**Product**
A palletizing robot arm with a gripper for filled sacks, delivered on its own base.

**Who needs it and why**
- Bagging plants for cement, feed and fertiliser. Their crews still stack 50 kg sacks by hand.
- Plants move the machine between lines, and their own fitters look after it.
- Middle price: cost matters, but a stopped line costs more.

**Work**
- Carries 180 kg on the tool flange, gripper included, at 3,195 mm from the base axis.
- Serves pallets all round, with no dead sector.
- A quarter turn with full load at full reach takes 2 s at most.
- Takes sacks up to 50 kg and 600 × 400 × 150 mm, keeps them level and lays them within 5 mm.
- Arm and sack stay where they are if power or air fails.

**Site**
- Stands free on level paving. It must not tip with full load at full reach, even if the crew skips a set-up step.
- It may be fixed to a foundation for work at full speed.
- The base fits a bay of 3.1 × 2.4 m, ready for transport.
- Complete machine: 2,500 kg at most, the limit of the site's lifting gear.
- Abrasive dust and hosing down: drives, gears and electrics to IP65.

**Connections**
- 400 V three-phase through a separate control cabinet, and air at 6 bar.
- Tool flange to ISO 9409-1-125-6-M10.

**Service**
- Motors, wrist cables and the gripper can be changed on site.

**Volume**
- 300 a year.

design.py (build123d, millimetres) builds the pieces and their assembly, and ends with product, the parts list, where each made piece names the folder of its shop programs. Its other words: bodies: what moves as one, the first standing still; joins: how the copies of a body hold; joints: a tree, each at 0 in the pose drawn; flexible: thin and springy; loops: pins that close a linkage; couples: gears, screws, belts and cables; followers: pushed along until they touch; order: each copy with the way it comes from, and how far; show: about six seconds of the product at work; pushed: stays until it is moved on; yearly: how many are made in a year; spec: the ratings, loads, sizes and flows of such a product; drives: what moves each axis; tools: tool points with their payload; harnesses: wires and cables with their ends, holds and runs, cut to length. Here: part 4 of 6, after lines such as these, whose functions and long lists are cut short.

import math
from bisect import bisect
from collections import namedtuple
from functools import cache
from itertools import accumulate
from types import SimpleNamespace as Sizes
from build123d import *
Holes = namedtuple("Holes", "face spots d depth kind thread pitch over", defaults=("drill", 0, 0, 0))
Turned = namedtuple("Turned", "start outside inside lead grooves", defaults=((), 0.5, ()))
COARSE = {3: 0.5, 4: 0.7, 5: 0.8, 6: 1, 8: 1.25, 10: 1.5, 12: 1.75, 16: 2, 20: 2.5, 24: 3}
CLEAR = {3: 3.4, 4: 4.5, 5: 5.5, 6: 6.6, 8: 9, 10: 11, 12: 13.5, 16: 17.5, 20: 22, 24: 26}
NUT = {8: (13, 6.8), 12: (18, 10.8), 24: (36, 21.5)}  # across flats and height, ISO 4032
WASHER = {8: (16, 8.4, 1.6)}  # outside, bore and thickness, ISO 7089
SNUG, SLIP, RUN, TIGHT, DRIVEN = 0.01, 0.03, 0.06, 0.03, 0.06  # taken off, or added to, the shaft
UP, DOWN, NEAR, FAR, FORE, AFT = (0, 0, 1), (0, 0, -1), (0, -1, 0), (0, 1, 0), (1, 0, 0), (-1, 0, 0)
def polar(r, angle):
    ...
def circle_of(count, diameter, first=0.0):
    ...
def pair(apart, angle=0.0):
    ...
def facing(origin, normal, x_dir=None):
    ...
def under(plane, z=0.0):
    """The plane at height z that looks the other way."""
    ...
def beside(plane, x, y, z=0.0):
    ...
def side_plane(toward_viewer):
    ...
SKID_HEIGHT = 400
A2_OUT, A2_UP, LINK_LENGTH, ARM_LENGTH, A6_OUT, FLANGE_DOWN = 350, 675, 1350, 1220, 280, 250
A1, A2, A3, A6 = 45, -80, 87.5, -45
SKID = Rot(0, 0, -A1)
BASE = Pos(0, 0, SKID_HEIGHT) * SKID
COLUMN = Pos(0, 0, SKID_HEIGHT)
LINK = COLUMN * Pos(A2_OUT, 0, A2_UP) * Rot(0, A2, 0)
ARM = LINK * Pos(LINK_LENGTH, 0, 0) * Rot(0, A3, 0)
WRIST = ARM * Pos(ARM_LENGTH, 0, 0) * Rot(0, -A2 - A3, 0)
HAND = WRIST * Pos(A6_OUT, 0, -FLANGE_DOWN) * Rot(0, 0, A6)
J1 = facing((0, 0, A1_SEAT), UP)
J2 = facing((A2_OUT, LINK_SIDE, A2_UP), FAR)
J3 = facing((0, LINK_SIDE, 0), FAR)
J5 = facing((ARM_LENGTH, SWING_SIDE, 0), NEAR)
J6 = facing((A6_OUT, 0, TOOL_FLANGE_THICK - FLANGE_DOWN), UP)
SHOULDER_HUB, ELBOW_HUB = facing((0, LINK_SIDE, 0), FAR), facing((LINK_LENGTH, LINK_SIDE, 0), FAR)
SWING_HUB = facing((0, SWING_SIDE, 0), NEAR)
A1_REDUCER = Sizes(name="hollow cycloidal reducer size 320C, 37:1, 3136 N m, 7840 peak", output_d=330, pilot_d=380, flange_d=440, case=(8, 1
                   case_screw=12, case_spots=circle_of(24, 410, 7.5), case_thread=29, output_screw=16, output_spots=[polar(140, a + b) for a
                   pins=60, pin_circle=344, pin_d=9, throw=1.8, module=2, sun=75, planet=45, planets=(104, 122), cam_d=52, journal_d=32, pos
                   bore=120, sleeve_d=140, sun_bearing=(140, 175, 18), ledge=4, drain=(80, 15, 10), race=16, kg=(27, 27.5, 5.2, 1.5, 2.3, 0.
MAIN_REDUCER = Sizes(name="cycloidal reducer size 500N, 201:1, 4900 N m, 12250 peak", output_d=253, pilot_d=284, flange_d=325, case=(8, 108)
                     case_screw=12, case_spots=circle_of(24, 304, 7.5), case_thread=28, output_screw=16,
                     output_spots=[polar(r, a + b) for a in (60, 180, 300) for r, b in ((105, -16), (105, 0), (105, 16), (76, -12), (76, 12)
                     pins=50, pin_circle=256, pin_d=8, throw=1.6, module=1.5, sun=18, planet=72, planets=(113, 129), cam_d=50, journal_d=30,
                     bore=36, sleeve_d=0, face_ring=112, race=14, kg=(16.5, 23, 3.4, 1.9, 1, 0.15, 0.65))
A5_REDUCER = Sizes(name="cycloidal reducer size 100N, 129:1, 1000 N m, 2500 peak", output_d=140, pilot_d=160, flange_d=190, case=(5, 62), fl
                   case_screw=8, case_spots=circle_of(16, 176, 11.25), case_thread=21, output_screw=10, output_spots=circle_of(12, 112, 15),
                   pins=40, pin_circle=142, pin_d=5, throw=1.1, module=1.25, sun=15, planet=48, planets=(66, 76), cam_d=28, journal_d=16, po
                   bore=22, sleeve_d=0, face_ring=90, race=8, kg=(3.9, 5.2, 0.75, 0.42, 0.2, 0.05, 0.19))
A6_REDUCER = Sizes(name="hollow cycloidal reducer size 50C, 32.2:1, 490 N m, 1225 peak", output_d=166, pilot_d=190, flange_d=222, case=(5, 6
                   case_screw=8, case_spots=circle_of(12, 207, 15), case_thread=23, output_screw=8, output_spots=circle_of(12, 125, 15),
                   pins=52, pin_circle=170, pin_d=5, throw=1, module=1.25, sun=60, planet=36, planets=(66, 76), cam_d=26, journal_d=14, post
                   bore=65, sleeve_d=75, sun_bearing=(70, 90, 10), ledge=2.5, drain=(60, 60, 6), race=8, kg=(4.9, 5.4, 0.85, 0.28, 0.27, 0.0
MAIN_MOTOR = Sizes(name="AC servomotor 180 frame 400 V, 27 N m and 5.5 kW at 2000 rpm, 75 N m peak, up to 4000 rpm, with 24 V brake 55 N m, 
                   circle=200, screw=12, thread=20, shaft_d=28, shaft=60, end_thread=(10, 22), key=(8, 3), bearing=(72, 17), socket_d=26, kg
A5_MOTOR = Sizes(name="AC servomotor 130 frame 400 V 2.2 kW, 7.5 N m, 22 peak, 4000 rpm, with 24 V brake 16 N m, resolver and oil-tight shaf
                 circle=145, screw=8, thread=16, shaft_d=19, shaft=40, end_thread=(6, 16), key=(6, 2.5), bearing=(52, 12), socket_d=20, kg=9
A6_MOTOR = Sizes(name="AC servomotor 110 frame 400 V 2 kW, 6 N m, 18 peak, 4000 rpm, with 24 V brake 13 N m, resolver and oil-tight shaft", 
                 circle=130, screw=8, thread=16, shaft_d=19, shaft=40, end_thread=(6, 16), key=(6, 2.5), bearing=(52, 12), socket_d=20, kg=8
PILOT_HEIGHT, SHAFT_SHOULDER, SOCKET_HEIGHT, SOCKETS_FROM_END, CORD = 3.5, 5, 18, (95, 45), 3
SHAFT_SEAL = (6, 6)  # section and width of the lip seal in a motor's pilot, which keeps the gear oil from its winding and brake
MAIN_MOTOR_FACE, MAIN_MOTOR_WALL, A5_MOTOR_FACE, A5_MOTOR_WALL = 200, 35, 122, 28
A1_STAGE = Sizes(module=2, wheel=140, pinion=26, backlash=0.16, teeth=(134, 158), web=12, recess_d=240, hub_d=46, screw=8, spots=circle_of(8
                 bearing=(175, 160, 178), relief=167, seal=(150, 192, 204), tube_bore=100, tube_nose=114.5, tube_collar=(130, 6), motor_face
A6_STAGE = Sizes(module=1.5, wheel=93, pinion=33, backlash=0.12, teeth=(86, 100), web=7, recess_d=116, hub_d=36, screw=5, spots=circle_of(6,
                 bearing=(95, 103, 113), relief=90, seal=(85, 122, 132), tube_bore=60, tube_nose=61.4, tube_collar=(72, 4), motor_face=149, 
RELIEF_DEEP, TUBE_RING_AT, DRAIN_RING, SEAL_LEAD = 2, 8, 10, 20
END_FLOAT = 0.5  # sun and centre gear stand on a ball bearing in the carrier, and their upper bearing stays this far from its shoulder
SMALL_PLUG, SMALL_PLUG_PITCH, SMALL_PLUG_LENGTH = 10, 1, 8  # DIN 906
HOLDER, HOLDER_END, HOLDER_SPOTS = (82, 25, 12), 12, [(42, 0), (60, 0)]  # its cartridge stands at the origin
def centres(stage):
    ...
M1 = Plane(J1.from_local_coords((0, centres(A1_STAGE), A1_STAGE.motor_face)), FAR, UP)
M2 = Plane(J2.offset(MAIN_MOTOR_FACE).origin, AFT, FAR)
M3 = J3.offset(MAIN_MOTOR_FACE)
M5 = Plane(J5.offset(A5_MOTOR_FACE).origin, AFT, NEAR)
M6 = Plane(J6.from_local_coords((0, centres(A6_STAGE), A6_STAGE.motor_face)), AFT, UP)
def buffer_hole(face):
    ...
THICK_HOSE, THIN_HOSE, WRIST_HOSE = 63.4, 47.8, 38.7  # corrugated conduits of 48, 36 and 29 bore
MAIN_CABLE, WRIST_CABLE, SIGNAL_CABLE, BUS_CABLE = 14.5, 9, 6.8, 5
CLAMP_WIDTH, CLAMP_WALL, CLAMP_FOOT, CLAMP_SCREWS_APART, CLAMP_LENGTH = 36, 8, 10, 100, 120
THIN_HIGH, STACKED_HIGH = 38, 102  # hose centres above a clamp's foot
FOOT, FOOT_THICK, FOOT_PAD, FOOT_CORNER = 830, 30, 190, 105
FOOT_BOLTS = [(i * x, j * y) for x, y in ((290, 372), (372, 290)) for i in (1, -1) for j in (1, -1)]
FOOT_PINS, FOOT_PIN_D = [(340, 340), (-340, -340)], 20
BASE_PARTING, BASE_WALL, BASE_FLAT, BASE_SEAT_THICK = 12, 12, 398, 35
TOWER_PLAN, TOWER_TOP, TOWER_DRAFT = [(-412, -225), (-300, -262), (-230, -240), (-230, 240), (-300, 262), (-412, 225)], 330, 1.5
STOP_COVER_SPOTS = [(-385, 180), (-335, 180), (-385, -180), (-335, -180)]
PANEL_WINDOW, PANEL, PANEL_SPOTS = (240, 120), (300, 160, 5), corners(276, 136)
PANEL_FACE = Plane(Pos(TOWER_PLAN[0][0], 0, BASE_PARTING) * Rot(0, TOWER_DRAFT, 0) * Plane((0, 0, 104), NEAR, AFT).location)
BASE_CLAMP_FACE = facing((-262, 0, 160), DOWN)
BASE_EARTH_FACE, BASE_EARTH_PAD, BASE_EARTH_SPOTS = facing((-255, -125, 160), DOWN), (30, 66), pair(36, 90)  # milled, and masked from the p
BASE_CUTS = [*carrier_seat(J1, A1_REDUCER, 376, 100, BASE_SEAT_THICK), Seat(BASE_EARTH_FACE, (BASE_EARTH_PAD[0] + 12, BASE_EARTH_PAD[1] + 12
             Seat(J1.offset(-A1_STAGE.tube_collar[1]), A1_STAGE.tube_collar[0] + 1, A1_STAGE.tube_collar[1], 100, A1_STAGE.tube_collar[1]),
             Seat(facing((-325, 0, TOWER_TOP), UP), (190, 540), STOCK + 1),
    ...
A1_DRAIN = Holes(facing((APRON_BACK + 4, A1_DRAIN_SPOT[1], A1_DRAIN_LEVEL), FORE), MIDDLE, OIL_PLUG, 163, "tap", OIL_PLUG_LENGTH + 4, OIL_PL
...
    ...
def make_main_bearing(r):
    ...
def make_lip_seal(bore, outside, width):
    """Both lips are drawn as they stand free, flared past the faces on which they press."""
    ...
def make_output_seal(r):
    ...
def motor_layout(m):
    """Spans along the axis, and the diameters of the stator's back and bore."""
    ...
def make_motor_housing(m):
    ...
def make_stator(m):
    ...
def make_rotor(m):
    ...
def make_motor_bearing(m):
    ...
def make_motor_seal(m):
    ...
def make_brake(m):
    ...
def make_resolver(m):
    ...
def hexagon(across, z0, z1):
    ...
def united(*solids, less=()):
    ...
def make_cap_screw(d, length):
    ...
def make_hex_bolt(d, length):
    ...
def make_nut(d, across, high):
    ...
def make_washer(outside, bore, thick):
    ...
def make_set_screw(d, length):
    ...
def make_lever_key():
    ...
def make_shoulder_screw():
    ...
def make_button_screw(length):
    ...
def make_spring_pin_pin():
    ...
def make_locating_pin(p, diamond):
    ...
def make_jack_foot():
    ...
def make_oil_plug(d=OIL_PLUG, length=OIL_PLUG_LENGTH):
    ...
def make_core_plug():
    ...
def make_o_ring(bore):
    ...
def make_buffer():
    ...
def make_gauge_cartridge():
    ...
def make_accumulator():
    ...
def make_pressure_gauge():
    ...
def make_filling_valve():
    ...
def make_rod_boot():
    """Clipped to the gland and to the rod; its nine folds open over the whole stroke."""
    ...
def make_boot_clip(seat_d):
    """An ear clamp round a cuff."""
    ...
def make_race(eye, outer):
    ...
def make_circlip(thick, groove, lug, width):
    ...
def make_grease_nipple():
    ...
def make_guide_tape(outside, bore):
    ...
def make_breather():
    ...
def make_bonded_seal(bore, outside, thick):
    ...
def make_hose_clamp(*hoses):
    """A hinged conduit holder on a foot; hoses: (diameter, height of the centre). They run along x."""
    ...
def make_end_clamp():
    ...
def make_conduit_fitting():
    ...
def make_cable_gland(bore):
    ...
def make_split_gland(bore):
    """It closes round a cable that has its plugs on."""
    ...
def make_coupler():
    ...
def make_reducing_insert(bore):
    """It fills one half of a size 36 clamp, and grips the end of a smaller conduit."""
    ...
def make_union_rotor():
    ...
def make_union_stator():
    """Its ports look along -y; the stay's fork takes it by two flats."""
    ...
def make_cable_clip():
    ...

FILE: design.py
def make_motor_connector():
    flange = pierced(patch(Plane.XY, (142, 45), 4), (MOTOR_CONNECTOR_SPOTS, CLEAR[4]))
    return united(prism(flange, 5), prism(patch(Plane.XY, (120, 43), 5), 29), prism(patch(under(Plane.XY), (110, 34), 6), 22), less=[prism(patch(Plane.XY.offset(16), (110, 34), 4), 14)])


def make_panel_socket(thread, d):
    return united(turned(Turned(-PANEL[2] - 10, [(thread, 1), (d, 24)])), hexagon(d + 2, 0, 5), less=[ring(d - 5, 0, 12, 24)])


def make_air_bulkhead():
    return united(make_panel_socket(16, 17), less=[ring(6, 0, -20, 24)])


def make_spacer():
    return united(hexagon(5.5, 0, SPACER_HEIGHT), ring(3, 0, -6, 0), less=[ring(3, 0, 1.5, SPACER_HEIGHT)])


def make_jaw_cylinder():
    """Its rear eye is at the origin, and its rod lies along x."""
    c, along, half = CYLINDER, Plane.YZ, CYLINDER_EYE / 2 - 0.1
    front = c.rear + c.body
    spans = ((c.rear, c.cap, c.square, 8), (c.rear + c.cap, c.body - 2 * c.cap, c.square - 4, 16), (front - c.cap, c.cap, c.square, 8))
    shell = [prism(patch(along.offset(x), (size, size), r), length) for x, length, size, r in spans]
    eye = prism(patch(beside(side_plane(-half), c.rear / 2, 0), (c.eye_d + c.rear, c.eye_d), c.eye_d / 2 - 1), 2 * half)
    elbows = [prism(patch(facing((x, 0, 1 - c.square / 2), DOWN), (20, 18), 7), 18) for x in CYLINDER_PORTS]
    switches = [prism(patch(facing((x, c.square / 2 - 3, z), FAR), (28, 7), 2), 7) for x, z in CYLINDER_SWITCHES.values()]
    bores = [ring(PIVOT_SCREW.d, 0, -half, half, Plane.XZ), ring(c.bore, 0, front - 2 * c.cap - JAW_STROKE, front - c.cap, along), ring(c.rod, 0, front - c.cap, front + c.collar[1], along)]
    return united(*shell, ring(c.collar[0], 0, front, front + c.collar[1], along), eye, *elbows, *switches, less=bores)


def make_jaw_cylinder_rod():
    """Drawn fully out, in its barrel's coordinates."""
    c, half, end = CYLINDER, CYLINDER_EYE / 2 - 0.1, beside(Plane.XZ, CYLINDER_OUT, 0)
    piston = c.rear + c.body - c.cap
    return united(ring(c.bore - RUN, 0, piston - c.cap, piston, Plane.YZ), ring(c.rod - RUN, 0, piston, CYLINDER_OUT - 12, Plane.YZ), ring(c.eye_d, 0, -half, half, end),
                  less=[ring(PIVOT_SCREW.d, 0, -half, half, end)])


def make_press_cylinder():
    """A guided cylinder of bore 32 that hangs from z = 0."""
    down, (thick, wide, long) = under(Plane.XY), PRESS_BODY
    ears = prism(pierced(patch(Plane.XY, (thick, wide + 42), 5), (PRESS_EARS, CLEAR[6]), plane=down), 10)
    ports = [ring(12, 0, -14, 0, face) for face in PRESS_PORTS]
    bores = [ring(32, 0, 30, 50 + PRESS_STROKE, down), *[ring(16, 0, 30, long, beside(down, 0, y)) for y in (-40, 0, 40)]]
    return united(prism(patch(down, (thick, wide), 5), long), ears, *ports, less=bores)


def make_press_slide():
    down, (thick, wide, long) = under(Plane.XY), PRESS_BODY
    yoke = prism(pierced(patch(Plane.XY, (thick, wide), 5), (PRESS_SPOTS, 8), plane=down.offset(long + 2)), 12)
    return united(yoke, ring(32 - RUN, 0, 30, 50, down), *[ring(16 - RUN, 0, 32, long + 3, beside(down, 0, y)) for y in (-40, 0, 40)])

def make_valve_terminal():
    down = under(Plane.XY)
    ports = [ring(12, 0, VALVES[2], VALVES[2] + 10, beside(Plane.XY.rotated((180, 0, 0)), x, -y)) for x, y in VALVE_PORTS.values()]
    return united(prism(patch(down, VALVES[:2], 4), VALVES[2]), *ports, less=[ring(6, 0, 0, 12, beside(down, *spot)) for spot in VALVE_SPOTS])


def make_sack_sensor():
    down = under(Plane.XY)
    return united(prism(patch(down, (32, 20), 3), 46), ring(14, 0, 46, 48, down), ring(8, 0, 15, 24, beside(Plane.YZ, 0, -30)), less=[ring(6, 0, 0, 12, down)])


# ================================================================ places
AT1, AT2, AT3, AT5, AT6 = COLUMN * J1.location, COLUMN * J2.location, ARM * J3.location, ARM * J5.location, WRIST * J6.location  # the reducers' cases
OUT1, OUT2, OUT3, OUT5, OUT6 = BASE * J1.location, LINK * SHOULDER_HUB.location, LINK * ELBOW_HUB.location, WRIST * SWING_HUB.location, AT6 * Rot(0, 0, A6)  # their carriers
MOTOR1, MOTOR2, MOTOR3, MOTOR5, MOTOR6 = COLUMN * M1.location, COLUMN * M2.location, ARM * M3.location, ARM * M5.location, WRIST * M6.location
MAIN_MOTORS = [MOTOR1, MOTOR2, MOTOR3]
PANEL_FRONT = BASE * PANEL_FACE.offset(PANEL[2]).location
MANIFOLD = BALANCER * Plane.YZ.offset(MANIFOLD_AT).location
ROD = ROD_EYE * Plane.YZ.offset(-FRONT_EYE.shank - ROD_LENGTH).location
GLAND_AT, PISTON_AT, FRONT_EYE_AT = MANIFOLD * Pos(0, 0, MANIFOLD_THICK), ROD * Pos(0, 0, -PISTON_THREAD), ROD_EYE * Rot(0, 180, 0)
HELD_GAUGES = [*[COLUMN * face.location for face in COLUMN_GAUGES], ARM * A3_GAUGE.location]
CONVERTER = COLUMN * on_deck(SHELF_FACE, SHELF, 0, SHELF.box).location * Rot(0, 0, 180)
FITTING = COLUMN * on_deck(SHELF_FACE, SHELF, *SHELF.holes[0][0]).location
BASE_CLAMP = BASE * BASE_CLAMP_FACE.location
TWIN_CLAMPS = [*[COLUMN * on_deck(face, HOSE_BRACKET, 0, HOSE_BRACKET.clamp).location * Rot(0, 0, turn) for face, turn in zip(BRACKET_FACES, (-45, 0))], *[LINK * face.location for face in LINK_CLAMP_FACES],
               ARM * on_deck(ELBOW_BRACKET_FACE, ELBOW_BRACKET, *ELBOW_BRACKET.clamp).location * Rot(0, 0, ELBOW_BRACKET.heading)]
THIN_CLAMPS = [ARM * face.location for face in ARM_CLAMP_FACES]
END_CLAMP = WRIST * on_deck(WRIST_BRACKET_FACE, WRIST_BRACKET, *WRIST_BRACKET.holes[0][0]).location * Rot(0, 0, WRIST_BRACKET.heading)
CLIP, LINK_EARTH, BOX_EARTH = WRIST * A5_CLIP_FACE.location, LINK * LINK_EARTH_FACE.location, CONVERTER * BOX_EARTH_FACE.location
BASE_EARTHS = [BASE * beside(BASE_EARTH_FACE, *spot).location for spot in BASE_EARTH_SPOTS]
BOX_GLANDS = [CONVERTER * beside(BOX_GLAND_FACE, x, 0).location for x in BOARD_PLUGS]
COUPLERS, ARM_GLANDS = ([ARM * beside(face, *spot).location for spot in spots] for face, spots in ((HATCH_FACE.offset(HATCH[2]), HATCH_COUPLERS), (OUTLET_FACE, OUTLET_GLANDS)))
UNION_STATOR = WRIST * Pos(A6_OUT, 0, -FLANGE_DOWN)
JAWS = [HAND, HAND * Rot(0, 0, 180)]
JAW_BEARINGS = [jaw * facing((JAW_AXIS[0], side * (TOP_PLATE[1] / 2 - JAW_BEARING[2]), JAW_AXIS[1]), (0, side, 0)).location for jaw in JAWS for side in (-1, 1)]
JAW_LEVERS = [jaw * beside(side_plane(-LEVER_FACE), *JAW_AXIS).location * Rot(0, 0, KEY_SIDE) for jaw in JAWS]
FINGER_BARS = [jaw * Pos(FINGER_BAR_AT[0], 0, FINGER_BAR_AT[1] - FINGER_BAR[1] / 2) * Rot(0, 0, 90) for jaw in JAWS]
TABS = [bar * face.location for bar in FINGER_BARS for face in TAB_FACES]
JAW_CYLINDERS = [jaw * Pos(ANCHOR_AT[0], CYLINDER_AT, ANCHOR_AT[1]) * Rot(0, -CYLINDER_TILT, 0) for jaw in JAWS]
PRESS, VALVE_TERMINAL, SACK_SENSOR = HAND * Pos(PRESS_AT, 0, CEILING), HAND * Pos(VALVES_AT, 0, CEILING), HAND * Pos(*EYE_SENSOR_AT, CEILING) * Rot(0, 0, 90)
OUTRIGGERS = [SKID * Pos(HINGE_AT[0], side * HINGE_AT[1], 0) * Rot(0, 0, side * (FOLDED - 90)) for side in (-1, 1)]
KNUCKLES = [rig * Pos(-TUBE / 2, 0, OUTRIGGER_FLOOR + z) for rig in OUTRIGGERS for z in (KNUCKLE.height / 2, POST.length - KNUCKLE.height / 2)]
FLIP = Rot(180, 0, 0)


def at(frame, spots, z=0.0, flipped=False):
    return [frame * Pos(x, y, z) * (FLIP if flipped else Pos()) for x, y in spots]


def on(frame, holes):
    return at(frame * holes.face.location, holes.spots)


def across_jaw(jaw, y, spot=(0, 0)):
    """A place on a jaw whose x and y are the gripper's x and z."""
    return jaw * beside(side_plane(-y), *spot).location


def gearing(r, case, carrier):
    """Where the cranks, the two discs and the sun of a reducer stand when its carrier is turned against its case."""
    turn = math.degrees(math.atan2(*[Plane(carrier).x_dir.dot(way) for way in (Plane(case).y_dir, Plane(case).x_dir)]))
    crank = -r.pins * turn
    discs = [carrier * Pos(*polar(way * r.throw, crank), z + 0.2) for way, z in ((1, r.flange[0]), (-1, sum(r.flange) / 2))]
    return Sizes(cranks=[place * Rot(0, 0, crank) for place in at(carrier, crank_spots(r))], discs=discs, sun=carrier * Rot(0, 0, -crank * r.planet / r.sun), sun_turn=turn - crank * r.planet / r.sun,
                 bearings=[case * Pos(0, 0, z) for z in (r.flange[0] - r.race, r.flange[1])], seal=case * Pos(0, 0, r.case[0]), o_ring=case * Pos(0, 0, r.case[1] - 6),
                 case_screws=at(case, r.case_spots, r.flange[0], True))


def meshed(case, g, s):
    """The place of a pinion, in mesh with its centre gear, at the height of the reducer's output."""
    return case * Pos(0, centres(s), 0) * Rot(0, 0, 270 + 180 / s.pinion - g.sun_turn * s.wheel / s.pinion)


G1, G2, G3, G5, G6 = gearing(A1_REDUCER, AT1, OUT1), gearing(MAIN_REDUCER, AT2, OUT2), gearing(MAIN_REDUCER, AT3, OUT3), gearing(A5_REDUCER, AT5, OUT5), gearing(A6_REDUCER, AT6, OUT6)
OIL_PLUGS = [*on(COLUMN, A1_OIL), *on(COLUMN, A2_OIL), *on(LINK, HUB_OIL), *on(ARM, A3_OIL), *on(WRIST, A5_OIL), *on(WRIST, A6_OIL), MANIFOLD * GALLERY_ENDS[0].location,
             *on(BASE, A1_DRAIN), *[ARM * port.face.location for port in A5_PORTS]]
PINION1, PINION6 = meshed(AT1, G1, A1_STAGE), meshed(AT6, G6, A6_STAGE)
MOTOR_SEAL_AT = Pos(0, 0, SHAFT_SEAL[1] - PILOT_HEIGHT) * FLIP
UPPER_RACE1, UPPER_RACE6 = (case * Pos(0, 0, -END_FLOAT) for case in (AT1, AT6))


def each(places, piece):
    return [place * piece for place in places]


if __name__ == "__main__":
    assembly = Compound(children=[
        *each([SKID * Pos(GIRDER_FROM, side * GIRDER_AT, GIRDER_FLANGE.height / 2) * Rot(90 - 90 * side, 0, 0) for side in (-1, 1)], make_bar(GIRDER_FLANGE, FLOOR_HOLES)),  # Bottom flange
        *each([SKID * side_plane(side * GIRDER_AT - WEB_THICK / 2).location for side in (1, -1)], make_girder_web()),  # Girder web
        *each([SKID * Pos(GIRDER_FROM, side * GIRDER_AT, GIRDER_HEIGHT - GIRDER_FLANGE.height / 2) * Rot(90 - 90 * side, 0, 0) for side in (-1, 1)], make_bar(GIRDER_FLANGE, GIRDER_HOLES)),  # Top flange
        *each([SKID * Plane((x, -TIE.length / 2, GIRDER_HEIGHT / 2), FAR, FORE).location for x in TIES_AT], make_channel(TIE)),  # Tie
        SKID * Plane((CROSS_BEAM_AT, -CROSS_BEAM.length / 2, GIRDER_HEIGHT / 2), FAR, FORE).location * make_channel(CROSS_BEAM),  # Cross beam
        *each([SKID * Plane((REAR_BEAM_AT, -REAR_FLANGE.length / 2, z), FAR, UP).location for z in (REAR_FLANGE.height / 2, GIRDER_HEIGHT - REAR_FLANGE.height / 2)], make_bar(REAR_FLANGE)),  # Rear flange
        SKID * Plane((REAR_BEAM_AT, -REAR_WEB.length / 2, GIRDER_HEIGHT / 2), FAR, UP).location * make_bar(REAR_WEB),  # Rear web
        *each([SKID * Rot(0, 0, turn) * Pos(GIRDER_AT, GIRDER_AT, SKID_HEIGHT - PAD[2] / 2) for turn in range(0, 360, 90)], make_foot_pad()),  # Foot pad
        *each([SKID * Pos(HINGE_AT[0], side * HINGE_AT[1], z) for side in (-1, 1) for z in (CROSS_BEAM.wall, GIRDER_HEIGHT)], make_hinge_lug()),  # Hinge lug
        *each([rig * Pos(0, 0, CROSS_BEAM.wall) for rig in OUTRIGGERS], make_hinge_pin()),  # Hinge pin
        *each([rig * Pos(0, 0, PIN_HEAD_AT) for rig in OUTRIGGERS], make_pin_head()),  # Pin head
        *each([rig * Pos(POST_FACE - TUBE / 2, 0, OUTRIGGER_FLOOR) * Rot(0, -90, 0) for rig in OUTRIGGERS], make_bar(POST)),  # Outrigger post
        *each(KNUCKLES, make_bar(KNUCKLE, KNUCKLE_HOLE, LOCK_THREAD)),  # Knuckle
        *each([place * LOCK_THREAD.face.offset(LOCK_SCREW[1] - (TUBE - HINGE_PIN_D + RUN) / 2).location for place in KNUCKLES], make_hex_bolt(*LOCK_SCREW)),  # Lock screw
        *each([rig * Pos(POST_FACE, 0, OUTRIGGER_FLOOR + TUBE / 2) for rig in OUTRIGGERS], make_bar(BOTTOM_CHORD)),  # Bottom chord
        *each([rig * Pos(POST_FACE, 0, KNEE_HEIGHT) for rig in OUTRIGGERS], make_bar(KNEE)),  # Knee
        *each([rig * Pos(POST_FACE + KNEE.length, 0, KNEE_HEIGHT) * Rot(0, RAKE, 0) for rig in OUTRIGGERS], make_bar(TOP_CHORD)),  # Top chord
        *each([rig * Pos(POST_FACE, 0, BRACE_FOOT) * Rot(0, -BRACE_RISE, 0) for rig in OUTRIGGERS], make_bar(BRACE)),  # Brace
        *each([rig * Pos(OUTRIGGER_REACH, 0, OUTRIGGER_FLOOR) * Rot(0, -90, 0) for rig in OUTRIGGERS], make_bar(JACK_BLOCK, *JACK_HOLES)),  # Jack block
        *each([rig * Pos(OUTRIGGER_REACH, 0, 204) for rig in OUTRIGGERS], make_hex_bolt(24, 200)),  # Jack screw
        *each([rig * Pos(OUTRIGGER_REACH, 0, OUTRIGGER_FLOOR + JACK_BLOCK.length) for rig in OUTRIGGERS], make_nut(24, 36, 12)),  # Jack nut
        *each([rig * Pos(OUTRIGGER_REACH, 0, 2) for rig in OUTRIGGERS], make_jack_foot()),  # Jack foot
        BASE * Pos(FOOT_PINS[0]) * make_locating_pin(LOCATING_PIN, False),  # Foot pin
        BASE * Pos(FOOT_PINS[1]) * Rot(0, 0, 45) * make_locating_pin(LOCATING_PIN, True),  # Diamond pin
        *each(at(BASE, FOOT_BOLTS, FOOT_THICK - 2), make_hex_bolt(24, 65)),  # Foot bolt

        BASE * make_base_frame(),  # Base frame
        COLUMN * make_rotating_column(),  # Rotating column
        LINK * make_link_arm(),  # Link arm
        ARM * make_forearm(),  # Forearm
        WRIST * make_swing_frame(),  # Swing frame
        HAND * make_tool_flange(),  # Tool flange
        ARM * HEAD_FACE.location * make_wrist_cover(),  # Wrist cover
        *each(at(ARM * HEAD_FACE.location, COVER_SPOTS, COVER_SCREW_SEAT), make_cap_screw(8, 25)),  # Wrist cover screw
        ARM * CORE_HOLE.location * make_core_plug(),  # Core plug
        BASE * make_stop_slider(),  # Stop slider
        BASE * Pos(0, 0, TOWER_TOP) * make_stop_cover(),  # Stop cover
        *each(at(BASE, STOP_COVER_SPOTS, TOWER_TOP + STOP_COVER_THICK), make_cap_screw(8, 20)),  # Stop cover screw
        *each([frame * face.location for frame, faces in ((BASE, SLIDER_FACES), (LINK, HORN_FACES), (ARM, [*ELBOW_BUFFER_FACES, HEAD_BUFFER_FACE]), (WRIST, [SWING_BUFFER_FACE])) for face in faces], make_buffer()),  # Buffer
        *each([gauge * Pos(-HOLDER_END, 0, -HOLDER[2] / 2) for gauge in HELD_GAUGES], make_gauge_holder()),  # Gauge holder
        *each([place for gauge in HELD_GAUGES for place in at(gauge, HOLDER_SPOTS)], make_cap_screw(6, 20)),  # Holder screw
        *each([*HELD_GAUGES, WRIST * A5_GAUGE.location, WRIST * A6_GAUGE.location], make_gauge_cartridge()),  # Gauge cartridge
        *each(OIL_PLUGS, make_oil_plug()),  # Oil plug
        HAND * A6_DRAIN.face.location * make_oil_plug(SMALL_PLUG, SMALL_PLUG_LENGTH),  # A6 drain plug

        AT1 * make_reducer_case(A1_REDUCER),  # A1 reducer case
        OUT1 * make_reducer_carrier(A1_REDUCER),  # A1 reducer carrier
        G1.discs[0] * make_cycloid_disc(A1_REDUCER, 1),  # A1 front disc
        G1.discs[1] * make_cycloid_disc(A1_REDUCER, -1),  # A1 rear disc
        *each(G1.cranks, make_crank(A1_REDUCER)),  # A1 crank
        *each(G1.bearings, make_main_bearing(A1_REDUCER)),  # A1 output bearing
        G1.seal * make_output_seal(A1_REDUCER),  # A1 output seal
        G1.sun * make_sun_sleeve(A1_REDUCER, A1_STAGE),  # A1 sun gear
        OUT1 * make_sun_race(A1_REDUCER, False),  # A1 sun bearing inner
        OUT1 * make_sun_race(A1_REDUCER, True),  # A1 sun bearing outer
        *each([AT2, AT3], make_reducer_case(MAIN_REDUCER)),  # Main reducer case
        *each([OUT2, OUT3], make_reducer_carrier(MAIN_REDUCER)),  # Main reducer carrier
        *each([G2.discs[0], G3.discs[0]], make_cycloid_disc(MAIN_REDUCER, 1)),  # Main front disc
        *each([G2.discs[1], G3.discs[1]], make_cycloid_disc(MAIN_REDUCER, -1)),  # Main rear disc
        *each(G2.cranks + G3.cranks, make_crank(MAIN_REDUCER)),  # Main crank
        *each(G2.bearings + G3.bearings, make_main_bearing(MAIN_REDUCER)),  # Main output bearing
        *each([G2.seal, G3.seal], make_output_seal(MAIN_REDUCER)),  # Main output seal
        *each([G2.sun, G3.sun], make_input_gear(MAIN_REDUCER, MAIN_MOTOR, MAIN_MOTOR_FACE)),  # Main sun gear
        AT5 * make_reducer_case(A5_REDUCER),  # A5 reducer case
        OUT5 * make_reducer_carrier(A5_REDUCER, A5_DOWEL_HOLE),  # A5 reducer carrier
        G5.discs[0] * make_cycloid_disc(A5_REDUCER, 1),  # A5 front disc
        G5.discs[1] * make_cycloid_disc(A5_REDUCER, -1),  # A5 rear disc
        *each(G5.cranks, make_crank(A5_REDUCER)),  # A5 crank
        *each(G5.bearings, make_main_bearing(A5_REDUCER)),  # A5 output bearing
        G5.seal * make_output_seal(A5_REDUCER),  # A5 output seal
        G5.sun * make_input_gear(A5_REDUCER, A5_MOTOR, A5_MOTOR_FACE),  # A5 sun gear
        AT6 * make_reducer_case(A6_REDUCER),  # A6 reducer case
        OUT6 * make_reducer_carrier(A6_REDUCER),  # A6 reducer carrier
        G6.discs[0] * make_cycloid_disc(A6_REDUCER, 1),  # A6 front disc
        G6.discs[1] * make_cycloid_disc(A6_REDUCER, -1),  # A6 rear disc
        *each(G6.cranks, make_crank(A6_REDUCER)),  # A6 crank
        *each(G6.bearings, make_main_bearing(A6_REDUCER)),  # A6 output bearing
        G6.seal * make_output_seal(A6_REDUCER),  # A6 output seal
        G6.sun * make_sun_sleeve(A6_REDUCER, A6_STAGE),  # A6 sun gear
        OUT6 * make_sun_race(A6_REDUCER, False),  # A6 sun bearing inner
        OUT6 * make_sun_race(A6_REDUCER, True),  # A6 sun bearing outer
        G1.o_ring * make_o_ring(A1_REDUCER.pilot_d - 5),  # A1 case O-ring
        *each([G2.o_ring, G3.o_ring], make_o_ring(MAIN_REDUCER.pilot_d - 5)),  # Main case O-ring
        G5.o_ring * make_o_ring(A5_REDUCER.pilot_d - 5),  # A5 case O-ring
        G6.o_ring * make_o_ring(A6_REDUCER.pilot_d - 5),  # A6 case O-ring
        *each([out * Pos(0, 0, -0.4 * CORD) for out in (OUT2, OUT3)], make_o_ring(MAIN_REDUCER.face_ring)),  # Main face O-ring
        OUT5 * Pos(0, 0, -0.4 * CORD) * make_o_ring(A5_REDUCER.face_ring),  # A5 face O-ring
        *each([g.sun * Pos(0, 0, MAIN_REDUCER.planets[0] - 1) * FLIP for g in (G2, G3)], make_cap_screw(10, 45)),  # Main sun screw

        G5.sun * Pos(0, 0, A5_REDUCER.planets[0] - 1) * FLIP * make_cap_screw(6, 25),  # A5 sun screw
        *each(G1.case_screws, make_cap_screw(12, 55)),  # A1 case screw
        *each(G2.case_screws + G3.case_screws, make_cap_screw(12, 60)),  # Main case screw
        *each(G5.case_screws, make_cap_screw(8, 40)),  # A5 case screw
        *each(G6.case_screws, make_cap_screw(8, 40)),  # A6 case screw
        *each(at(OUT1, A1_REDUCER.output_spots, -BASE_SEAT_THICK, True), make_cap_screw(16, 60)),  # A1 output screw
        *each([place for out in (OUT2, OUT3) for place in at(out, MAIN_REDUCER.output_spots, -HUB_THICK, True)], make_cap_screw(16, 65)),  # Main output screw
        *each(at(OUT5, A5_REDUCER.output_spots, -SWING_HUB_THICK - A5_WASHER[2], True), make_cap_screw(10, 60)),  # A5 output screw
        *each(at(OUT5, A5_REDUCER.output_spots, -SWING_HUB_THICK, True), make_washer(*A5_WASHER)),  # A5 output washer
        OUT5 * Pos(A5_DOWEL_SPOT[0]) * make_locating_pin(FLATTED_PIN, True),  # A5 dowel
        *each(at(HAND, A6_REDUCER.output_spots, TOOL_FLANGE_CUTS[-1].depth, True), make_cap_screw(8, 20)),  # A6 output screw

        G1.sun * Pos(0, 0, A1_STAGE.teeth[0]) * Rot(0, 0, 90) * make_centre_gear(A1_REDUCER, A1_STAGE),  # A1 centre gear
        G6.sun * Pos(0, 0, A6_STAGE.teeth[0]) * Rot(0, 0, 90) * make_centre_gear(A6_REDUCER, A6_STAGE),  # A6 centre gear
        *each(at(G1.sun * Rot(0, 0, 90), A1_STAGE.spots, A1_STAGE.teeth[0] + A1_STAGE.web), make_cap_screw(8, 20)),  # A1 gear screw
        *each(at(G6.sun * Rot(0, 0, 90), A6_STAGE.spots, A6_STAGE.teeth[0] + A6_STAGE.web), make_cap_screw(5, 12)),  # A6 gear screw
        PINION1 * Pos(0, 0, A1_STAGE.teeth[0] - 1) * make_pinion(A1_STAGE, MAIN_MOTOR),  # A1 pinion
        PINION6 * Pos(0, 0, A6_STAGE.teeth[0] - 1) * make_pinion(A6_STAGE, A6_MOTOR),  # A6 pinion
        PINION1 * Pos(0, 0, washer_level(A1_STAGE)) * make_pinion_washer(A1_STAGE, MAIN_MOTOR),  # A1 pinion washer
        PINION6 * Pos(0, 0, washer_level(A6_STAGE)) * make_pinion_washer(A6_STAGE, A6_MOTOR),  # A6 pinion washer
        PINION1 * Pos(0, 0, washer_level(A1_STAGE)) * FLIP * make_cap_screw(MAIN_MOTOR.end_thread[0], A1_STAGE.end_screw),  # A1 pinion screw
        PINION6 * Pos(0, 0, washer_level(A6_STAGE)) * FLIP * make_cap_screw(A6_MOTOR.end_thread[0], A6_STAGE.end_screw),  # A6 pinion screw
        UPPER_RACE1 * make_gear_race(A1_REDUCER, A1_STAGE, False),  # A1 gear bearing inner
        UPPER_RACE1 * make_gear_race(A1_REDUCER, A1_STAGE, True),  # A1 gear bearing outer
        UPPER_RACE6 * make_gear_race(A6_REDUCER, A6_STAGE, False),  # A6 gear bearing inner
        UPPER_RACE6 * make_gear_race(A6_REDUCER, A6_STAGE, True),  # A6 gear bearing outer
        OUT1 * make_cable_tube(A1_REDUCER, A1_STAGE),  # A1 cable tube
        OUT6 * make_cable_tube(A6_REDUCER, A6_STAGE),  # A6 cable tube
        OUT1 * Pos(0, 0, TUBE_RING_AT) * make_o_ring(A1_REDUCER.bore - 1),  # A1 tube O-ring
        OUT6 * Pos(0, 0, TUBE_RING_AT) * make_o_ring(A6_REDUCER.bore - 1),  # A6 tube O-ring
        *each([out * Pos(*polar(*r.drain[:2]), 0.4 * CORD) for out, r in ((OUT1, A1_REDUCER), (OUT6, A6_REDUCER))], make_o_ring(DRAIN_RING)),  # Drain O-ring
        AT1 * Pos(0, 0, A1_STAGE.seal[2]) * FLIP * make_lip_seal(A1_REDUCER.bore, A1_STAGE.seal[0], A1_STAGE.seal[2] - A1_STAGE.seal[1]),  # A1 tube seal
        AT6 * Pos(0, 0, A6_STAGE.seal[2]) * FLIP * make_lip_seal(A6_REDUCER.bore, A6_STAGE.seal[0], A6_STAGE.seal[2] - A6_STAGE.seal[1]),  # A6 tube seal

        *each(MAIN_MOTORS, make_motor_housing(MAIN_MOTOR)),  # Main motor housing
        *each(MAIN_MOTORS, make_stator(MAIN_MOTOR)),  # Main motor stator
        *each([PINION1 * Pos(0, 0, A1_STAGE.motor_face), G2.sun * Pos(0, 0, MAIN_MOTOR_FACE), G3.sun * Pos(0, 0, MAIN_MOTOR_FACE)], make_rotor(MAIN_MOTOR)),  # Main motor rotor
        *each([motor * Pos(0, 0, z) for motor in MAIN_MOTORS for z in motor_layout(MAIN_MOTOR).bearings], make_motor_bearing(MAIN_MOTOR)),  # Main motor bearing
        *each([motor * MOTOR_SEAL_AT for motor in MAIN_MOTORS], make_motor_seal(MAIN_MOTOR)),  # Main motor seal
        *each(MAIN_MOTORS, make_brake(MAIN_MOTOR)),  # Main motor brake
        *each(MAIN_MOTORS, make_resolver(MAIN_MOTOR)),  # Main motor resolver
        MOTOR5 * make_motor_housing(A5_MOTOR),  # A5 motor housing
        MOTOR5 * make_stator(A5_MOTOR),  # A5 motor stator
        G5.sun * Pos(0, 0, A5_MOTOR_FACE) * make_rotor(A5_MOTOR),  # A5 motor rotor
        *each([MOTOR5 * Pos(0, 0, z) for z in motor_layout(A5_MOTOR).bearings], make_motor_bearing(A5_MOTOR)),  # A5 motor bearing
        MOTOR5 * MOTOR_SEAL_AT * make_motor_seal(A5_MOTOR),  # A5 motor seal
        MOTOR5 * make_brake(A5_MOTOR),  # A5 motor brake
        MOTOR5 * make_resolver(A5_MOTOR),  # A5 motor resolver
        MOTOR6 * make_motor_housing(A6_MOTOR),  # A6 motor housing
        MOTOR6 * make_stator(A6_MOTOR),  # A6 motor stator
        PINION6 * Pos(0, 0, A6_STAGE.motor_face) * make_rotor(A6_MOTOR),  # A6 motor rotor
        *each([MOTOR6 * Pos(0, 0, z) for z in motor_layout(A6_MOTOR).bearings], make_motor_bearing(A6_MOTOR)),  # A6 motor bearing
        MOTOR6 * MOTOR_SEAL_AT * make_motor_seal(A6_MOTOR),  # A6 motor seal
        MOTOR6 * make_brake(A6_MOTOR),  # A6 motor brake
        MOTOR6 * make_resolver(A6_MOTOR),  # A6 motor resolver
        *each([motor * Pos(0, 0, 0.4 * CORD) for motor in MAIN_MOTORS], make_o_ring(MAIN_MOTOR.pilot_d + 3)),  # Main motor O-ring
        MOTOR5 * Pos(0, 0, 0.4 * CORD) * make_o_ring(A5_MOTOR.pilot_d + 3),  # A5 motor O-ring
        MOTOR6 * Pos(0, 0, 0.4 * CORD) * make_o_ring(A6_MOTOR.pilot_d + 3),  # A6 motor O-ring
        *each([place for motor in MAIN_MOTORS for place in at(motor, circle_of(4, MAIN_MOTOR.circle, 45), MAIN_MOTOR.flange)], make_cap_screw(12, 35)),  # Main motor screw
        *each(at(MOTOR5, circle_of(4, A5_MOTOR.circle, 45), A5_MOTOR.flange), make_cap_screw(8, 25)),  # A5 motor screw
        *each(at(MOTOR6, circle_of(4, A6_MOTOR.circle, 45), A6_MOTOR.flange), make_cap_screw(8, 25)),  # A6 motor screw

        BALANCER * make_rear_eye(),  # Rear eye
        BALANCER * Plane.YZ.offset(REAR_EYE.shank).location * make_balancer_barrel(),  # Balancer barrel
        MANIFOLD * make_manifold(),  # Manifold
        GLAND_AT * make_rod_gland(),  # Rod gland
        *each(on(GLAND_AT, GLAND_HOLES), make_cap_screw(10, 35)),  # Gland screw
        GLAND_AT * Pos(0, 0, sum(GLAND.grooves[0][1:]) / 2) * make_o_ring(BORE - 5),  # Gland O-ring
        GLAND_AT * Pos(0, 0, GLAND.grooves[1][2]) * FLIP * make_lip_seal(ROD_D - RUN, ROD_D + 10, 7),  # Rod seal
        GLAND_AT * Pos(0, 0, GLAND.grooves[2][1]) * make_lip_seal(ROD_D - RUN, ROD_D + 8, 4.8),  # Rod wiper
        *each([GLAND_AT * Pos(0, 0, z) for _, z, _ in GLAND.grooves[3:]], make_guide_tape(ROD_D + 2 * GUIDE_THICK, ROD_D)),  # Rod guide tape
        GLAND_AT * Pos(0, 0, BOOT_AT) * make_rod_boot(),  # Rod boot
        GLAND_AT * Pos(0, 0, BOOT_AT + 2) * make_boot_clip(GLAND.outside[-1][0]),  # Large boot clip
        GLAND_AT * Pos(0, 0, BOOT_AT + BOOT_LENGTH - 9) * make_boot_clip(ROD_D),  # Small boot clip
        BALANCER * Plane.YZ.offset(REAR_EYE.shank).location * BREATHER.face.location * make_breather(),  # Breather
        *each(at(MANIFOLD, ACCUMULATOR_SPOTS, 0, True), make_bonded_seal(*LARGE_SEAL)),  # Large bonded seal
        *each([MANIFOLD * face.location for face in (GAUGE_FACE, FILLER_FACE)], make_bonded_seal(*SMALL_SEAL)),  # Small bonded seal
        *each(at(MANIFOLD, ACCUMULATOR_SPOTS, -LARGE_SEAL[2], True), make_accumulator()),  # Accumulator
        MANIFOLD * GAUGE_FACE.offset(SMALL_SEAL[2]).location * make_pressure_gauge(),  # Pressure gauge
        MANIFOLD * FILLER_FACE.offset(SMALL_SEAL[2]).location * make_filling_valve(),  # Filling valve
        MANIFOLD * GALLERY_ENDS[1].location * make_oil_plug(),  # Rupture plug
        ROD * make_piston_rod(),  # Piston rod
        PISTON_AT * make_piston(),  # Piston
        PISTON_AT * Pos(0, 0, PISTON.grooves[0][1]) * make_lip_seal(BORE - 10, BORE, 7),  # Piston seal
        PISTON_AT * Pos(0, 0, PISTON.grooves[1][1]) * make_guide_tape(BORE - RUN, BORE - 2 * GUIDE_THICK),  # Piston guide tape
        PISTON_AT * Pos(0, 0, sum(PISTON.grooves[2][1:]) / 2) * make_o_ring(ROD_D - 1),  # Piston O-ring
        FRONT_EYE_AT * make_rod_eye(),  # Rod eye
        BALANCER * Plane.XZ.location * make_race(REAR_EYE, True),  # Rear bearing outer
        BALANCER * Plane.XZ.location * make_race(REAR_EYE, False),  # Rear bearing inner
        BALANCER * clip_groove(REAR_EYE).floor.location * make_circlip(*REAR_EYE.clip),  # Rear circlip
        *each([BALANCER * facing((0, side * REAR_EYE.race / 2, 0), (0, side, 0)).location for side in (1, -1)], make_eye_spacer(REAR_EYE)),  # Rear spacer
        ROD_EYE * Plane.XZ.location * make_race(FRONT_EYE, True),  # Eye bearing outer
        ROD_EYE * Plane.XZ.location * make_race(FRONT_EYE, False),  # Eye bearing inner
        FRONT_EYE_AT * clip_groove(FRONT_EYE).floor.location * make_circlip(*FRONT_EYE.clip),  # Eye circlip
        ROD_EYE * facing((0, FRONT_EYE.race / 2, 0), FAR).location * make_eye_spacer(FRONT_EYE),  # Eye spacer
        *each([*on(BALANCER, nipple_hole(REAR_EYE)), *on(FRONT_EYE_AT, nipple_hole(FRONT_EYE))], make_grease_nipple()),  # Grease nipple
        COLUMN * PIVOT_FACE.location * make_rear_pin(),  # Rear pin
        COLUMN * PIVOT_FACE.offset(REAR_CAP_AT).location * make_rear_cap(),  # Rear cap
        *each(at(COLUMN * PIVOT_FACE.location, REAR_PIN_THREADS.spots, REAR_CAP_AT + REAR_CAP[1]), make_cap_screw(8, 20)),  # Rear cap screw
        LINK * KEEPER_FACE.location * make_eye_pin(),  # Eye pin
        LINK * KEEPER_FACE.location * make_keeper_plate(),  # Keeper plate
        *each(at(LINK * KEEPER_FACE.location, KEEPER_SPOTS, KEEPER[2]), make_cap_screw(10, 20)),  # Keeper screw

        BASE * PANEL_FACE.location * make_connector_panel(),  # Connector panel
        *each(at(PANEL_FRONT, PANEL_SPOTS), make_cap_screw(6, 16)),  # Panel screw
        PANEL_FRONT * Pos(PANEL_SOCKETS.motor) * make_motor_connector(),  # Motor connector
        *each(at(PANEL_FRONT * Pos(PANEL_SOCKETS.motor), MOTOR_CONNECTOR_SPOTS, 5), make_cap_screw(4, 10)),  # Connector screw
        *each(at(PANEL_FRONT, [PANEL_SOCKETS.data, PANEL_SOCKETS.tool]), make_panel_socket(20, 23)),  # Signal connector
        PANEL_FRONT * Pos(PANEL_SOCKETS.air) * make_air_bulkhead(),  # Air inlet
        *each([PANEL_FRONT * Pos(*PANEL_SOCKETS.earth, -PANEL[2] - 1) * FLIP, *[stud * Pos(0, 0, NUT[8][1] + 1) for stud in (LINK_EARTH, *BASE_EARTHS)]], make_hex_bolt(8, 25)),  # Earth bolt
        *each([*[PANEL_FRONT * Pos(*PANEL_SOCKETS.earth, z) for z in (0, NUT[8][1])], LINK_EARTH, *BASE_EARTHS], make_nut(8, *NUT[8])),  # Earth nut
        *each([COLUMN * face.location for face in BRACKET_FACES], make_angle(HOSE_BRACKET)),  # Hose bracket
        COLUMN * SHELF_FACE.location * make_angle(SHELF),  # Converter shelf
        *each([place for face, a in (*[(f, HOSE_BRACKET) for f in BRACKET_FACES], (SHELF_FACE, SHELF)) for place in at(COLUMN * face.location, a.screws, a.thick)], make_cap_screw(10, 25)),  # Bracket screw
        ARM * ELBOW_BRACKET_FACE.location * make_angle(ELBOW_BRACKET),  # Elbow bracket
        *each(at(ARM * ELBOW_BRACKET_FACE.location, ELBOW_BRACKET_SPOTS, ELBOW_BRACKET.thick), make_cap_screw(10, 25)),  # Elbow bracket screw
        WRIST * WRIST_BRACKET_FACE.location * make_angle(WRIST_BRACKET),  # Wrist bracket
        *each(at(WRIST * WRIST_BRACKET_FACE.location, WRIST_BRACKET.screws, WRIST_BRACKET.thick), make_cap_screw(8, 20)),  # Wrist bracket screw
        BASE_CLAMP * make_hose_clamp((THICK_HOSE, STACKED_HIGH)),  # Base clamp
        *each(TWIN_CLAMPS, make_hose_clamp((THIN_HOSE, THIN_HIGH), (THICK_HOSE, STACKED_HIGH))),  # Twin clamp
        *each(THIN_CLAMPS, make_hose_clamp((THIN_HOSE, THIN_HIGH))),  # Side clamp
        THIN_CLAMPS[1] * facing((0, 0, THIN_HIGH), FORE).location * make_reducing_insert(WRIST_HOSE),  # Forearm insert
        *each([place for clamp in (BASE_CLAMP, *TWIN_CLAMPS, *THIN_CLAMPS) for place in at(clamp, pair(CLAMP_SCREWS_APART, 90), CLAMP_FOOT)], make_cap_screw(8, 25)),  # Clamp screw
        *each([place for clamp in (*TWIN_CLAMPS[:2], TWIN_CLAMPS[-1]) for place in at(clamp, pair(CLAMP_SCREWS_APART, 90), -HOSE_BRACKET.thick, True)], make_nut(8, *NUT[8])),  # Clamp nut
        END_CLAMP * make_end_clamp(),  # End clamp
        END_CLAMP * Pos(0, 0, -WRIST_BRACKET.thick) * FLIP * make_cap_screw(8, 16),  # End clamp screw
        FITTING * make_conduit_fitting(),  # Conduit fitting
        FITTING * Pos(0, 0, -SHELF.thick) * FLIP * make_nut(63, 75, 8),  # Fitting nut
        CLIP * make_cable_clip(),  # Cable clip
        CLIP * Pos(0, 0, 2) * make_cap_screw(6, 12),  # Clip screw
        CONVERTER * make_converter_box(),  # Converter box
        *each(at(CONVERTER, BOX_SPOTS, -SHELF.thick, True), make_cap_screw(6, 16)),  # Box screw
        *each(at(CONVERTER * Pos(0, BOARD_AT), BOARD_SPOTS, BOX_FLOOR), make_spacer()),  # Board spacer
        CONVERTER * Pos(0, BOARD_AT, BOX_FLOOR + SPACER_HEIGHT) * make_converter_board(),  # Converter board
        *each(at(CONVERTER * Pos(0, BOARD_AT), BOARD_SPOTS, BOX_FLOOR + SPACER_HEIGHT + BOARD[2]), make_cap_screw(3, 6)),  # Board screw
        CONVERTER * Pos(0, 0, BOX[2]) * make_lid_gasket(),  # Lid gasket
        CONVERTER * Pos(0, 0, BOX[2] + GASKET_SQUEEZED) * make_converter_lid(),  # Converter lid
        *each(at(CONVERTER, LID_SPOTS, BOX[2] + GASKET_SQUEEZED + LID_THICK), make_cap_screw(4, 16)),  # Lid screw
        ARM * HATCH_FACE.location * make_arm_hatch(),  # Arm hatch
        *each(at(ARM * HATCH_FACE.location, HATCH_SPOTS, HATCH[2]), make_cap_screw(6, 16)),  # Hatch screw
        *each(COUPLERS[::2], make_coupler()),  # Power coupler
        *each(COUPLERS[1::2], make_coupler()),  # Signal coupler
        ARM * PLUG_HATCH_FACE.location * make_plug_hatch(),  # Plug hatch
        *each(at(ARM * PLUG_HATCH_FACE.location, PLUG_HATCH_SPOTS, PLUG_HATCH[2]), make_cap_screw(6, 16)),  # Plug hatch screw
        *each(BOX_GLANDS[:-1], make_cable_gland(SIGNAL_CABLE)),  # Signal gland
        BOX_GLANDS[-1] * make_cable_gland(BUS_CABLE),  # Data gland
        BOX_EARTH * Pos(0, 0, 1) * make_cap_screw(4, 8),  # Box earth screw
        ARM_GLANDS[0] * make_split_gland(WRIST_CABLE),  # Power gland
        ARM_GLANDS[1] * make_split_gland(SIGNAL_CABLE),  # Resolver gland

        HAND * make_gripper_adapter(),  # Gripper adapter
        *each(at(HAND, TOOL_DOWEL) + at(HAND, GRIPPER_DOWEL, -ADAPTER_THICK), make_locating_pin(FLATTED_PIN, True)),  # Tool dowel
        HAND * make_union_rotor(),  # Union rotor
        UNION_STATOR * make_union_stator(),  # Union stator
        *each(at(HAND, UNION.spots, ADAPTER.start - UNION.flange[1], True), make_cap_screw(4, 16)),  # Union screw
        WRIST * STAY_FACE.location * make_union_stay(),  # Union stay
        *each(at(WRIST * STAY_FACE.location, STAY_SPOTS, STAY_THICK), make_cap_screw(6, 16)),  # Stay screw
        HAND * make_top_plate(),  # Top plate
        *each(at(HAND, TOOL_SPOTS, -ADAPTER_THICK, True), make_cap_screw(10, 25)),  # Tool screw
        *each(at(HAND, MOUNT_SPOTS), make_button_screw(20)),  # Mount screw
        *each([jaw * Pos(0, -END_PLATE_AT, 0) for jaw in JAWS], make_end_plate()),  # End plate
        *each(at(HAND, TOP_SCREWS, -ADAPTER_THICK - 9), make_cap_screw(8, 30)),  # Frame screw
        *each(JAW_BEARINGS, ring(JAW_BEARING[1] + TIGHT, JAW_RACE + 0.4, 0, JAW_BEARING[2])),  # Jaw bearing outer
        *each(JAW_BEARINGS, ring(JAW_RACE, JAW_BEARING[0], 0, JAW_BEARING[2])),  # Jaw bearing inner

        *each(JAW_BEARINGS, ring(SHIM[0], JAW_SHAFT_D, JAW_BEARING[2], JAW_BEARING[2] + SHIM[1])),  # Shim ring
        *each([lever * Pos(0, 0, LEVER_FACE) for lever in JAW_LEVERS], make_jaw_shaft()),  # Jaw shaft
        *each([across_jaw(jaw, y + JAW_PLATE / 2) for jaw in JAWS for y in (-JAW_ARM_AT, JAW_ARM_AT)], make_jaw_arm()),  # Jaw arm
        *each(JAW_LEVERS, make_jaw_lever()),  # Jaw lever
        *each(JAW_LEVERS, make_lever_key()),  # Lever key
        *each([lever * SET_SCREW_FACE.location for lever in JAW_LEVERS], make_set_screw(*SET_SCREW)),  # Lever set screw
        *each([jaw * facing((JAW_AXIS[0] + SPRING_PIN_L / 2, y, JAW_AXIS[1]), FORE).location for jaw in JAWS for y in (-JAW_ARM_AT, JAW_ARM_AT)], make_spring_pin_pin()),  # Cross pin
        *each(FINGER_BARS, make_finger_bar()),  # Finger bar
        *each(TABS, make_guard_tab()),  # Guard tab
        *each([place for tab in TABS for place in at(tab, TAB_SPOTS, TAB[2])], make_washer(*WASHER[8])),  # Tab washer
        *each([place for tab in TABS for place in at(tab, TAB_SPOTS, TAB[2] + WASHER[8][2])], make_button_screw(20)),  # Tab screw
        *each([across_jaw(jaw, y) for jaw in JAWS for y in (-JAW_LENGTH / 2, JAW_LENGTH / 2 + GUARD_THICK)], make_jaw_guard()),  # Jaw guard
        *each([jaw * Pos(0, y, 0) for jaw in JAWS for y in FINGER_SPOTS], make_finger()),  # Finger
        *each([jaw * Pos(FINGER_BAR_AT[0], y, FINGER_BAR_AT[1] - z) for jaw in JAWS for z in (FINGER_BAR[1] + NUT[FINGER_D][1], 0) for y in FINGER_SPOTS], make_nut(FINGER_D, *NUT[FINGER_D])),  # Finger nut
        *each([across_jaw(jaw, LEVER_AT + JAW_PLATE / 2, ANCHOR_AT) for jaw in JAWS], make_cylinder_anchor()),  # Cylinder anchor
        *each(JAW_CYLINDERS, make_jaw_cylinder()),  # Jaw cylinder
        *each(JAW_CYLINDERS, make_jaw_cylinder_rod()),  # Jaw cylinder rod
        *each([across_jaw(jaw, LEVER_AT - JAW_PLATE / 2, spot) for jaw in JAWS for spot in (ANCHOR_AT, LEVER_TIP)], make_shoulder_screw()),  # Shoulder screw
        PRESS * make_press_cylinder(),  # Press cylinder
        PRESS * make_press_slide(),  # Press slide
        *each(at(PRESS, PRESS_EARS, -10, True), make_cap_screw(6, 20)),  # Press cylinder screw
        HAND * Pos(0, 0, PRESS_FOOT - PRESS_PLATE[2]) * make_press_plate(),  # Press plate
        *each(at(HAND * Pos(PRESS_AT, 0), PRESS_SPOTS, PRESS_FOOT - PRESS_PLATE[2], True), make_button_screw(16)),  # Press plate screw
        VALVE_TERMINAL * make_valve_terminal(),  # Valve terminal
        SACK_SENSOR * make_sack_sensor(),  # Sack sensor
        *each(at(HAND, TOP_SMALL_SCREWS, -ADAPTER_THICK - 9), make_cap_screw(6, 20)),  # Valve screw
    ])


# ================================================================ the product
ORANGE, BLACK, GRAPHITE, RED, STEEL = "#f26a10 paint", "#161616 paint", "#34373b paint", "#8f2416 paint", "bright steel"
S235, S355, ALU, GEAR_STEEL = "mild steel S235", "structural steel S355", "aluminium 6061-T6", "case-hardening steel 16MnCr5"


def copies(name, first=1, last=None):
    return [f"{name}-{k}" for k in range(first, (last or first) + 1)]


def share(name, k, count):
    """The k-th set of count copies."""
    return copies(name, (k - 1) * count + 1, k * count)


def ones(*names, k=1):
    return [f"{name}-{k}" for name in names]


def point(frame, x=0.0, y=0.0, z=0.0):
    return [round(v, 4) for v in (frame * Pos(x, y, z)).position]


def way(frame, x=0.0, y=0.0, z=0.0):
    return [round(v, 6) for v in ((frame * Pos(x, y, z)).position - frame.position).normalized()]


def thread(d, z0, z1, male=True, pitch=0, spot=(0, 0)):
    return {"male": male, "d": d, "pitch": pitch or COARSE[d], "from": [*spot, z0], "to": [*spot, z1]}


def threads_of(*cuts, kind="tap"):
    return [{"male": False, "d": c.d, "pitch": pitch_of(c), "from": point(c.face.location, *spot), "to": point(c.face.location, *spot, -(c.thread or c.depth))}
            for c in cuts if isinstance(c, Holes) and c.kind == kind for spot in c.spots]


MADE = {  # material, finish, threads
    **{name: (S235, BLACK, []) for name in ("Bottom flange", "Girder web", "Tie", "Cross beam", "Hinge lug")},
    "Top flange": (S235, BLACK, threads_of(GIRDER_HOLES)),
    "Foot pad": (S235, BLACK, threads_of(*PAD_HOLES)),
    "Knuckle": (S235, GRAPHITE, threads_of(LOCK_THREAD)),
    **{name: (S235, GRAPHITE, []) for name in ("Outrigger post", "Bottom chord", "Knee", "Top chord", "Brace", "Jaw arm")},
    "Finger bar": (S235, GRAPHITE, threads_of(*TAB_THREADS)),
    "Jaw guard": (S235, GRAPHITE, []),
    "Hinge pin": (S235, "#8a8d90 paint", []),
    "Jack block": (S235, GRAPHITE, threads_of(*JACK_HOLES)),
    "Base frame": ("ductile iron", GRAPHITE, threads_of(*BASE_CUTS, *BASE_JIG)),
    "Rotating column": ("ductile iron", ORANGE, threads_of(*COLUMN_CUTS, *COLUMN_JIG)),
    "Link arm": ("ductile iron", ORANGE, threads_of(*LINK_CUTS, *LINK_JIG)),
    "Forearm": ("aluminium A356", ORANGE, threads_of(*ARM_CUTS, *ARM_JIG)),  # the foundry ages the light-alloy castings to T6
    "Swing frame": ("aluminium A356", ORANGE, threads_of(*SWING_CUTS, *SWING_JIG)),
    "Tool flange": ("alloy steel 42CrMo4", "blackened steel", threads_of(*TOOL_FLANGE_CUTS, *TOOL_FLANGE_JIG)),
    "Wrist cover": ("aluminium A356", ORANGE, []),
    "Stop slider": ("steel C45", "blackened steel", threads_of(*map(buffer_hole, SLIDER_FACES))),
    "Stop cover": (S235, "zinc steel", []),
    **{f"{axis} {gear}": (GEAR_STEEL, STEEL, []) for gear in ("centre gear", "pinion") for axis in ("A1", "A6")},
    **{f"{axis} cable tube": ("steel C45", STEEL, []) for axis in ("A1", "A6")},
    "Rear eye": (S355, BLACK, threads_of(nipple_hole(REAR_EYE))),
    "Balancer barrel": (S355, BLACK, threads_of(BREATHER)),
    "Manifold": (S355, BLACK, threads_of(*MANIFOLD_CUTS, *MANIFOLD_JIG)),
    "Rod gland": ("cast iron", "blackened steel", []),
    "Piston rod": ("alloy steel 42CrMo4", "chrome", [thread(ROD_THREAD, -4, PISTON_ROD.start, pitch=ROD_PITCH), thread(ROD_THREAD, ROD_LENGTH + 4, PISTON_ROD.outside[-1][1], pitch=ROD_PITCH)]),
    "Piston": ("cast iron", STEEL, [thread(ROD_THREAD, PISTON_THREAD, 0, False, ROD_PITCH)]),
    "Rod eye": ("steel C45", "blackened steel", threads_of(ROD_EYE_THREAD, nipple_hole(FRONT_EYE))),
    "Rear pin": ("alloy steel 42CrMo4", STEEL, threads_of(REAR_PIN_THREADS)),
    "Eye pin": ("alloy steel 42CrMo4", STEEL, threads_of(EYE_PIN_THREAD)),
    "Rear cap": (S235, BLACK, []),
    "Keeper plate": (S235, BLACK, []),
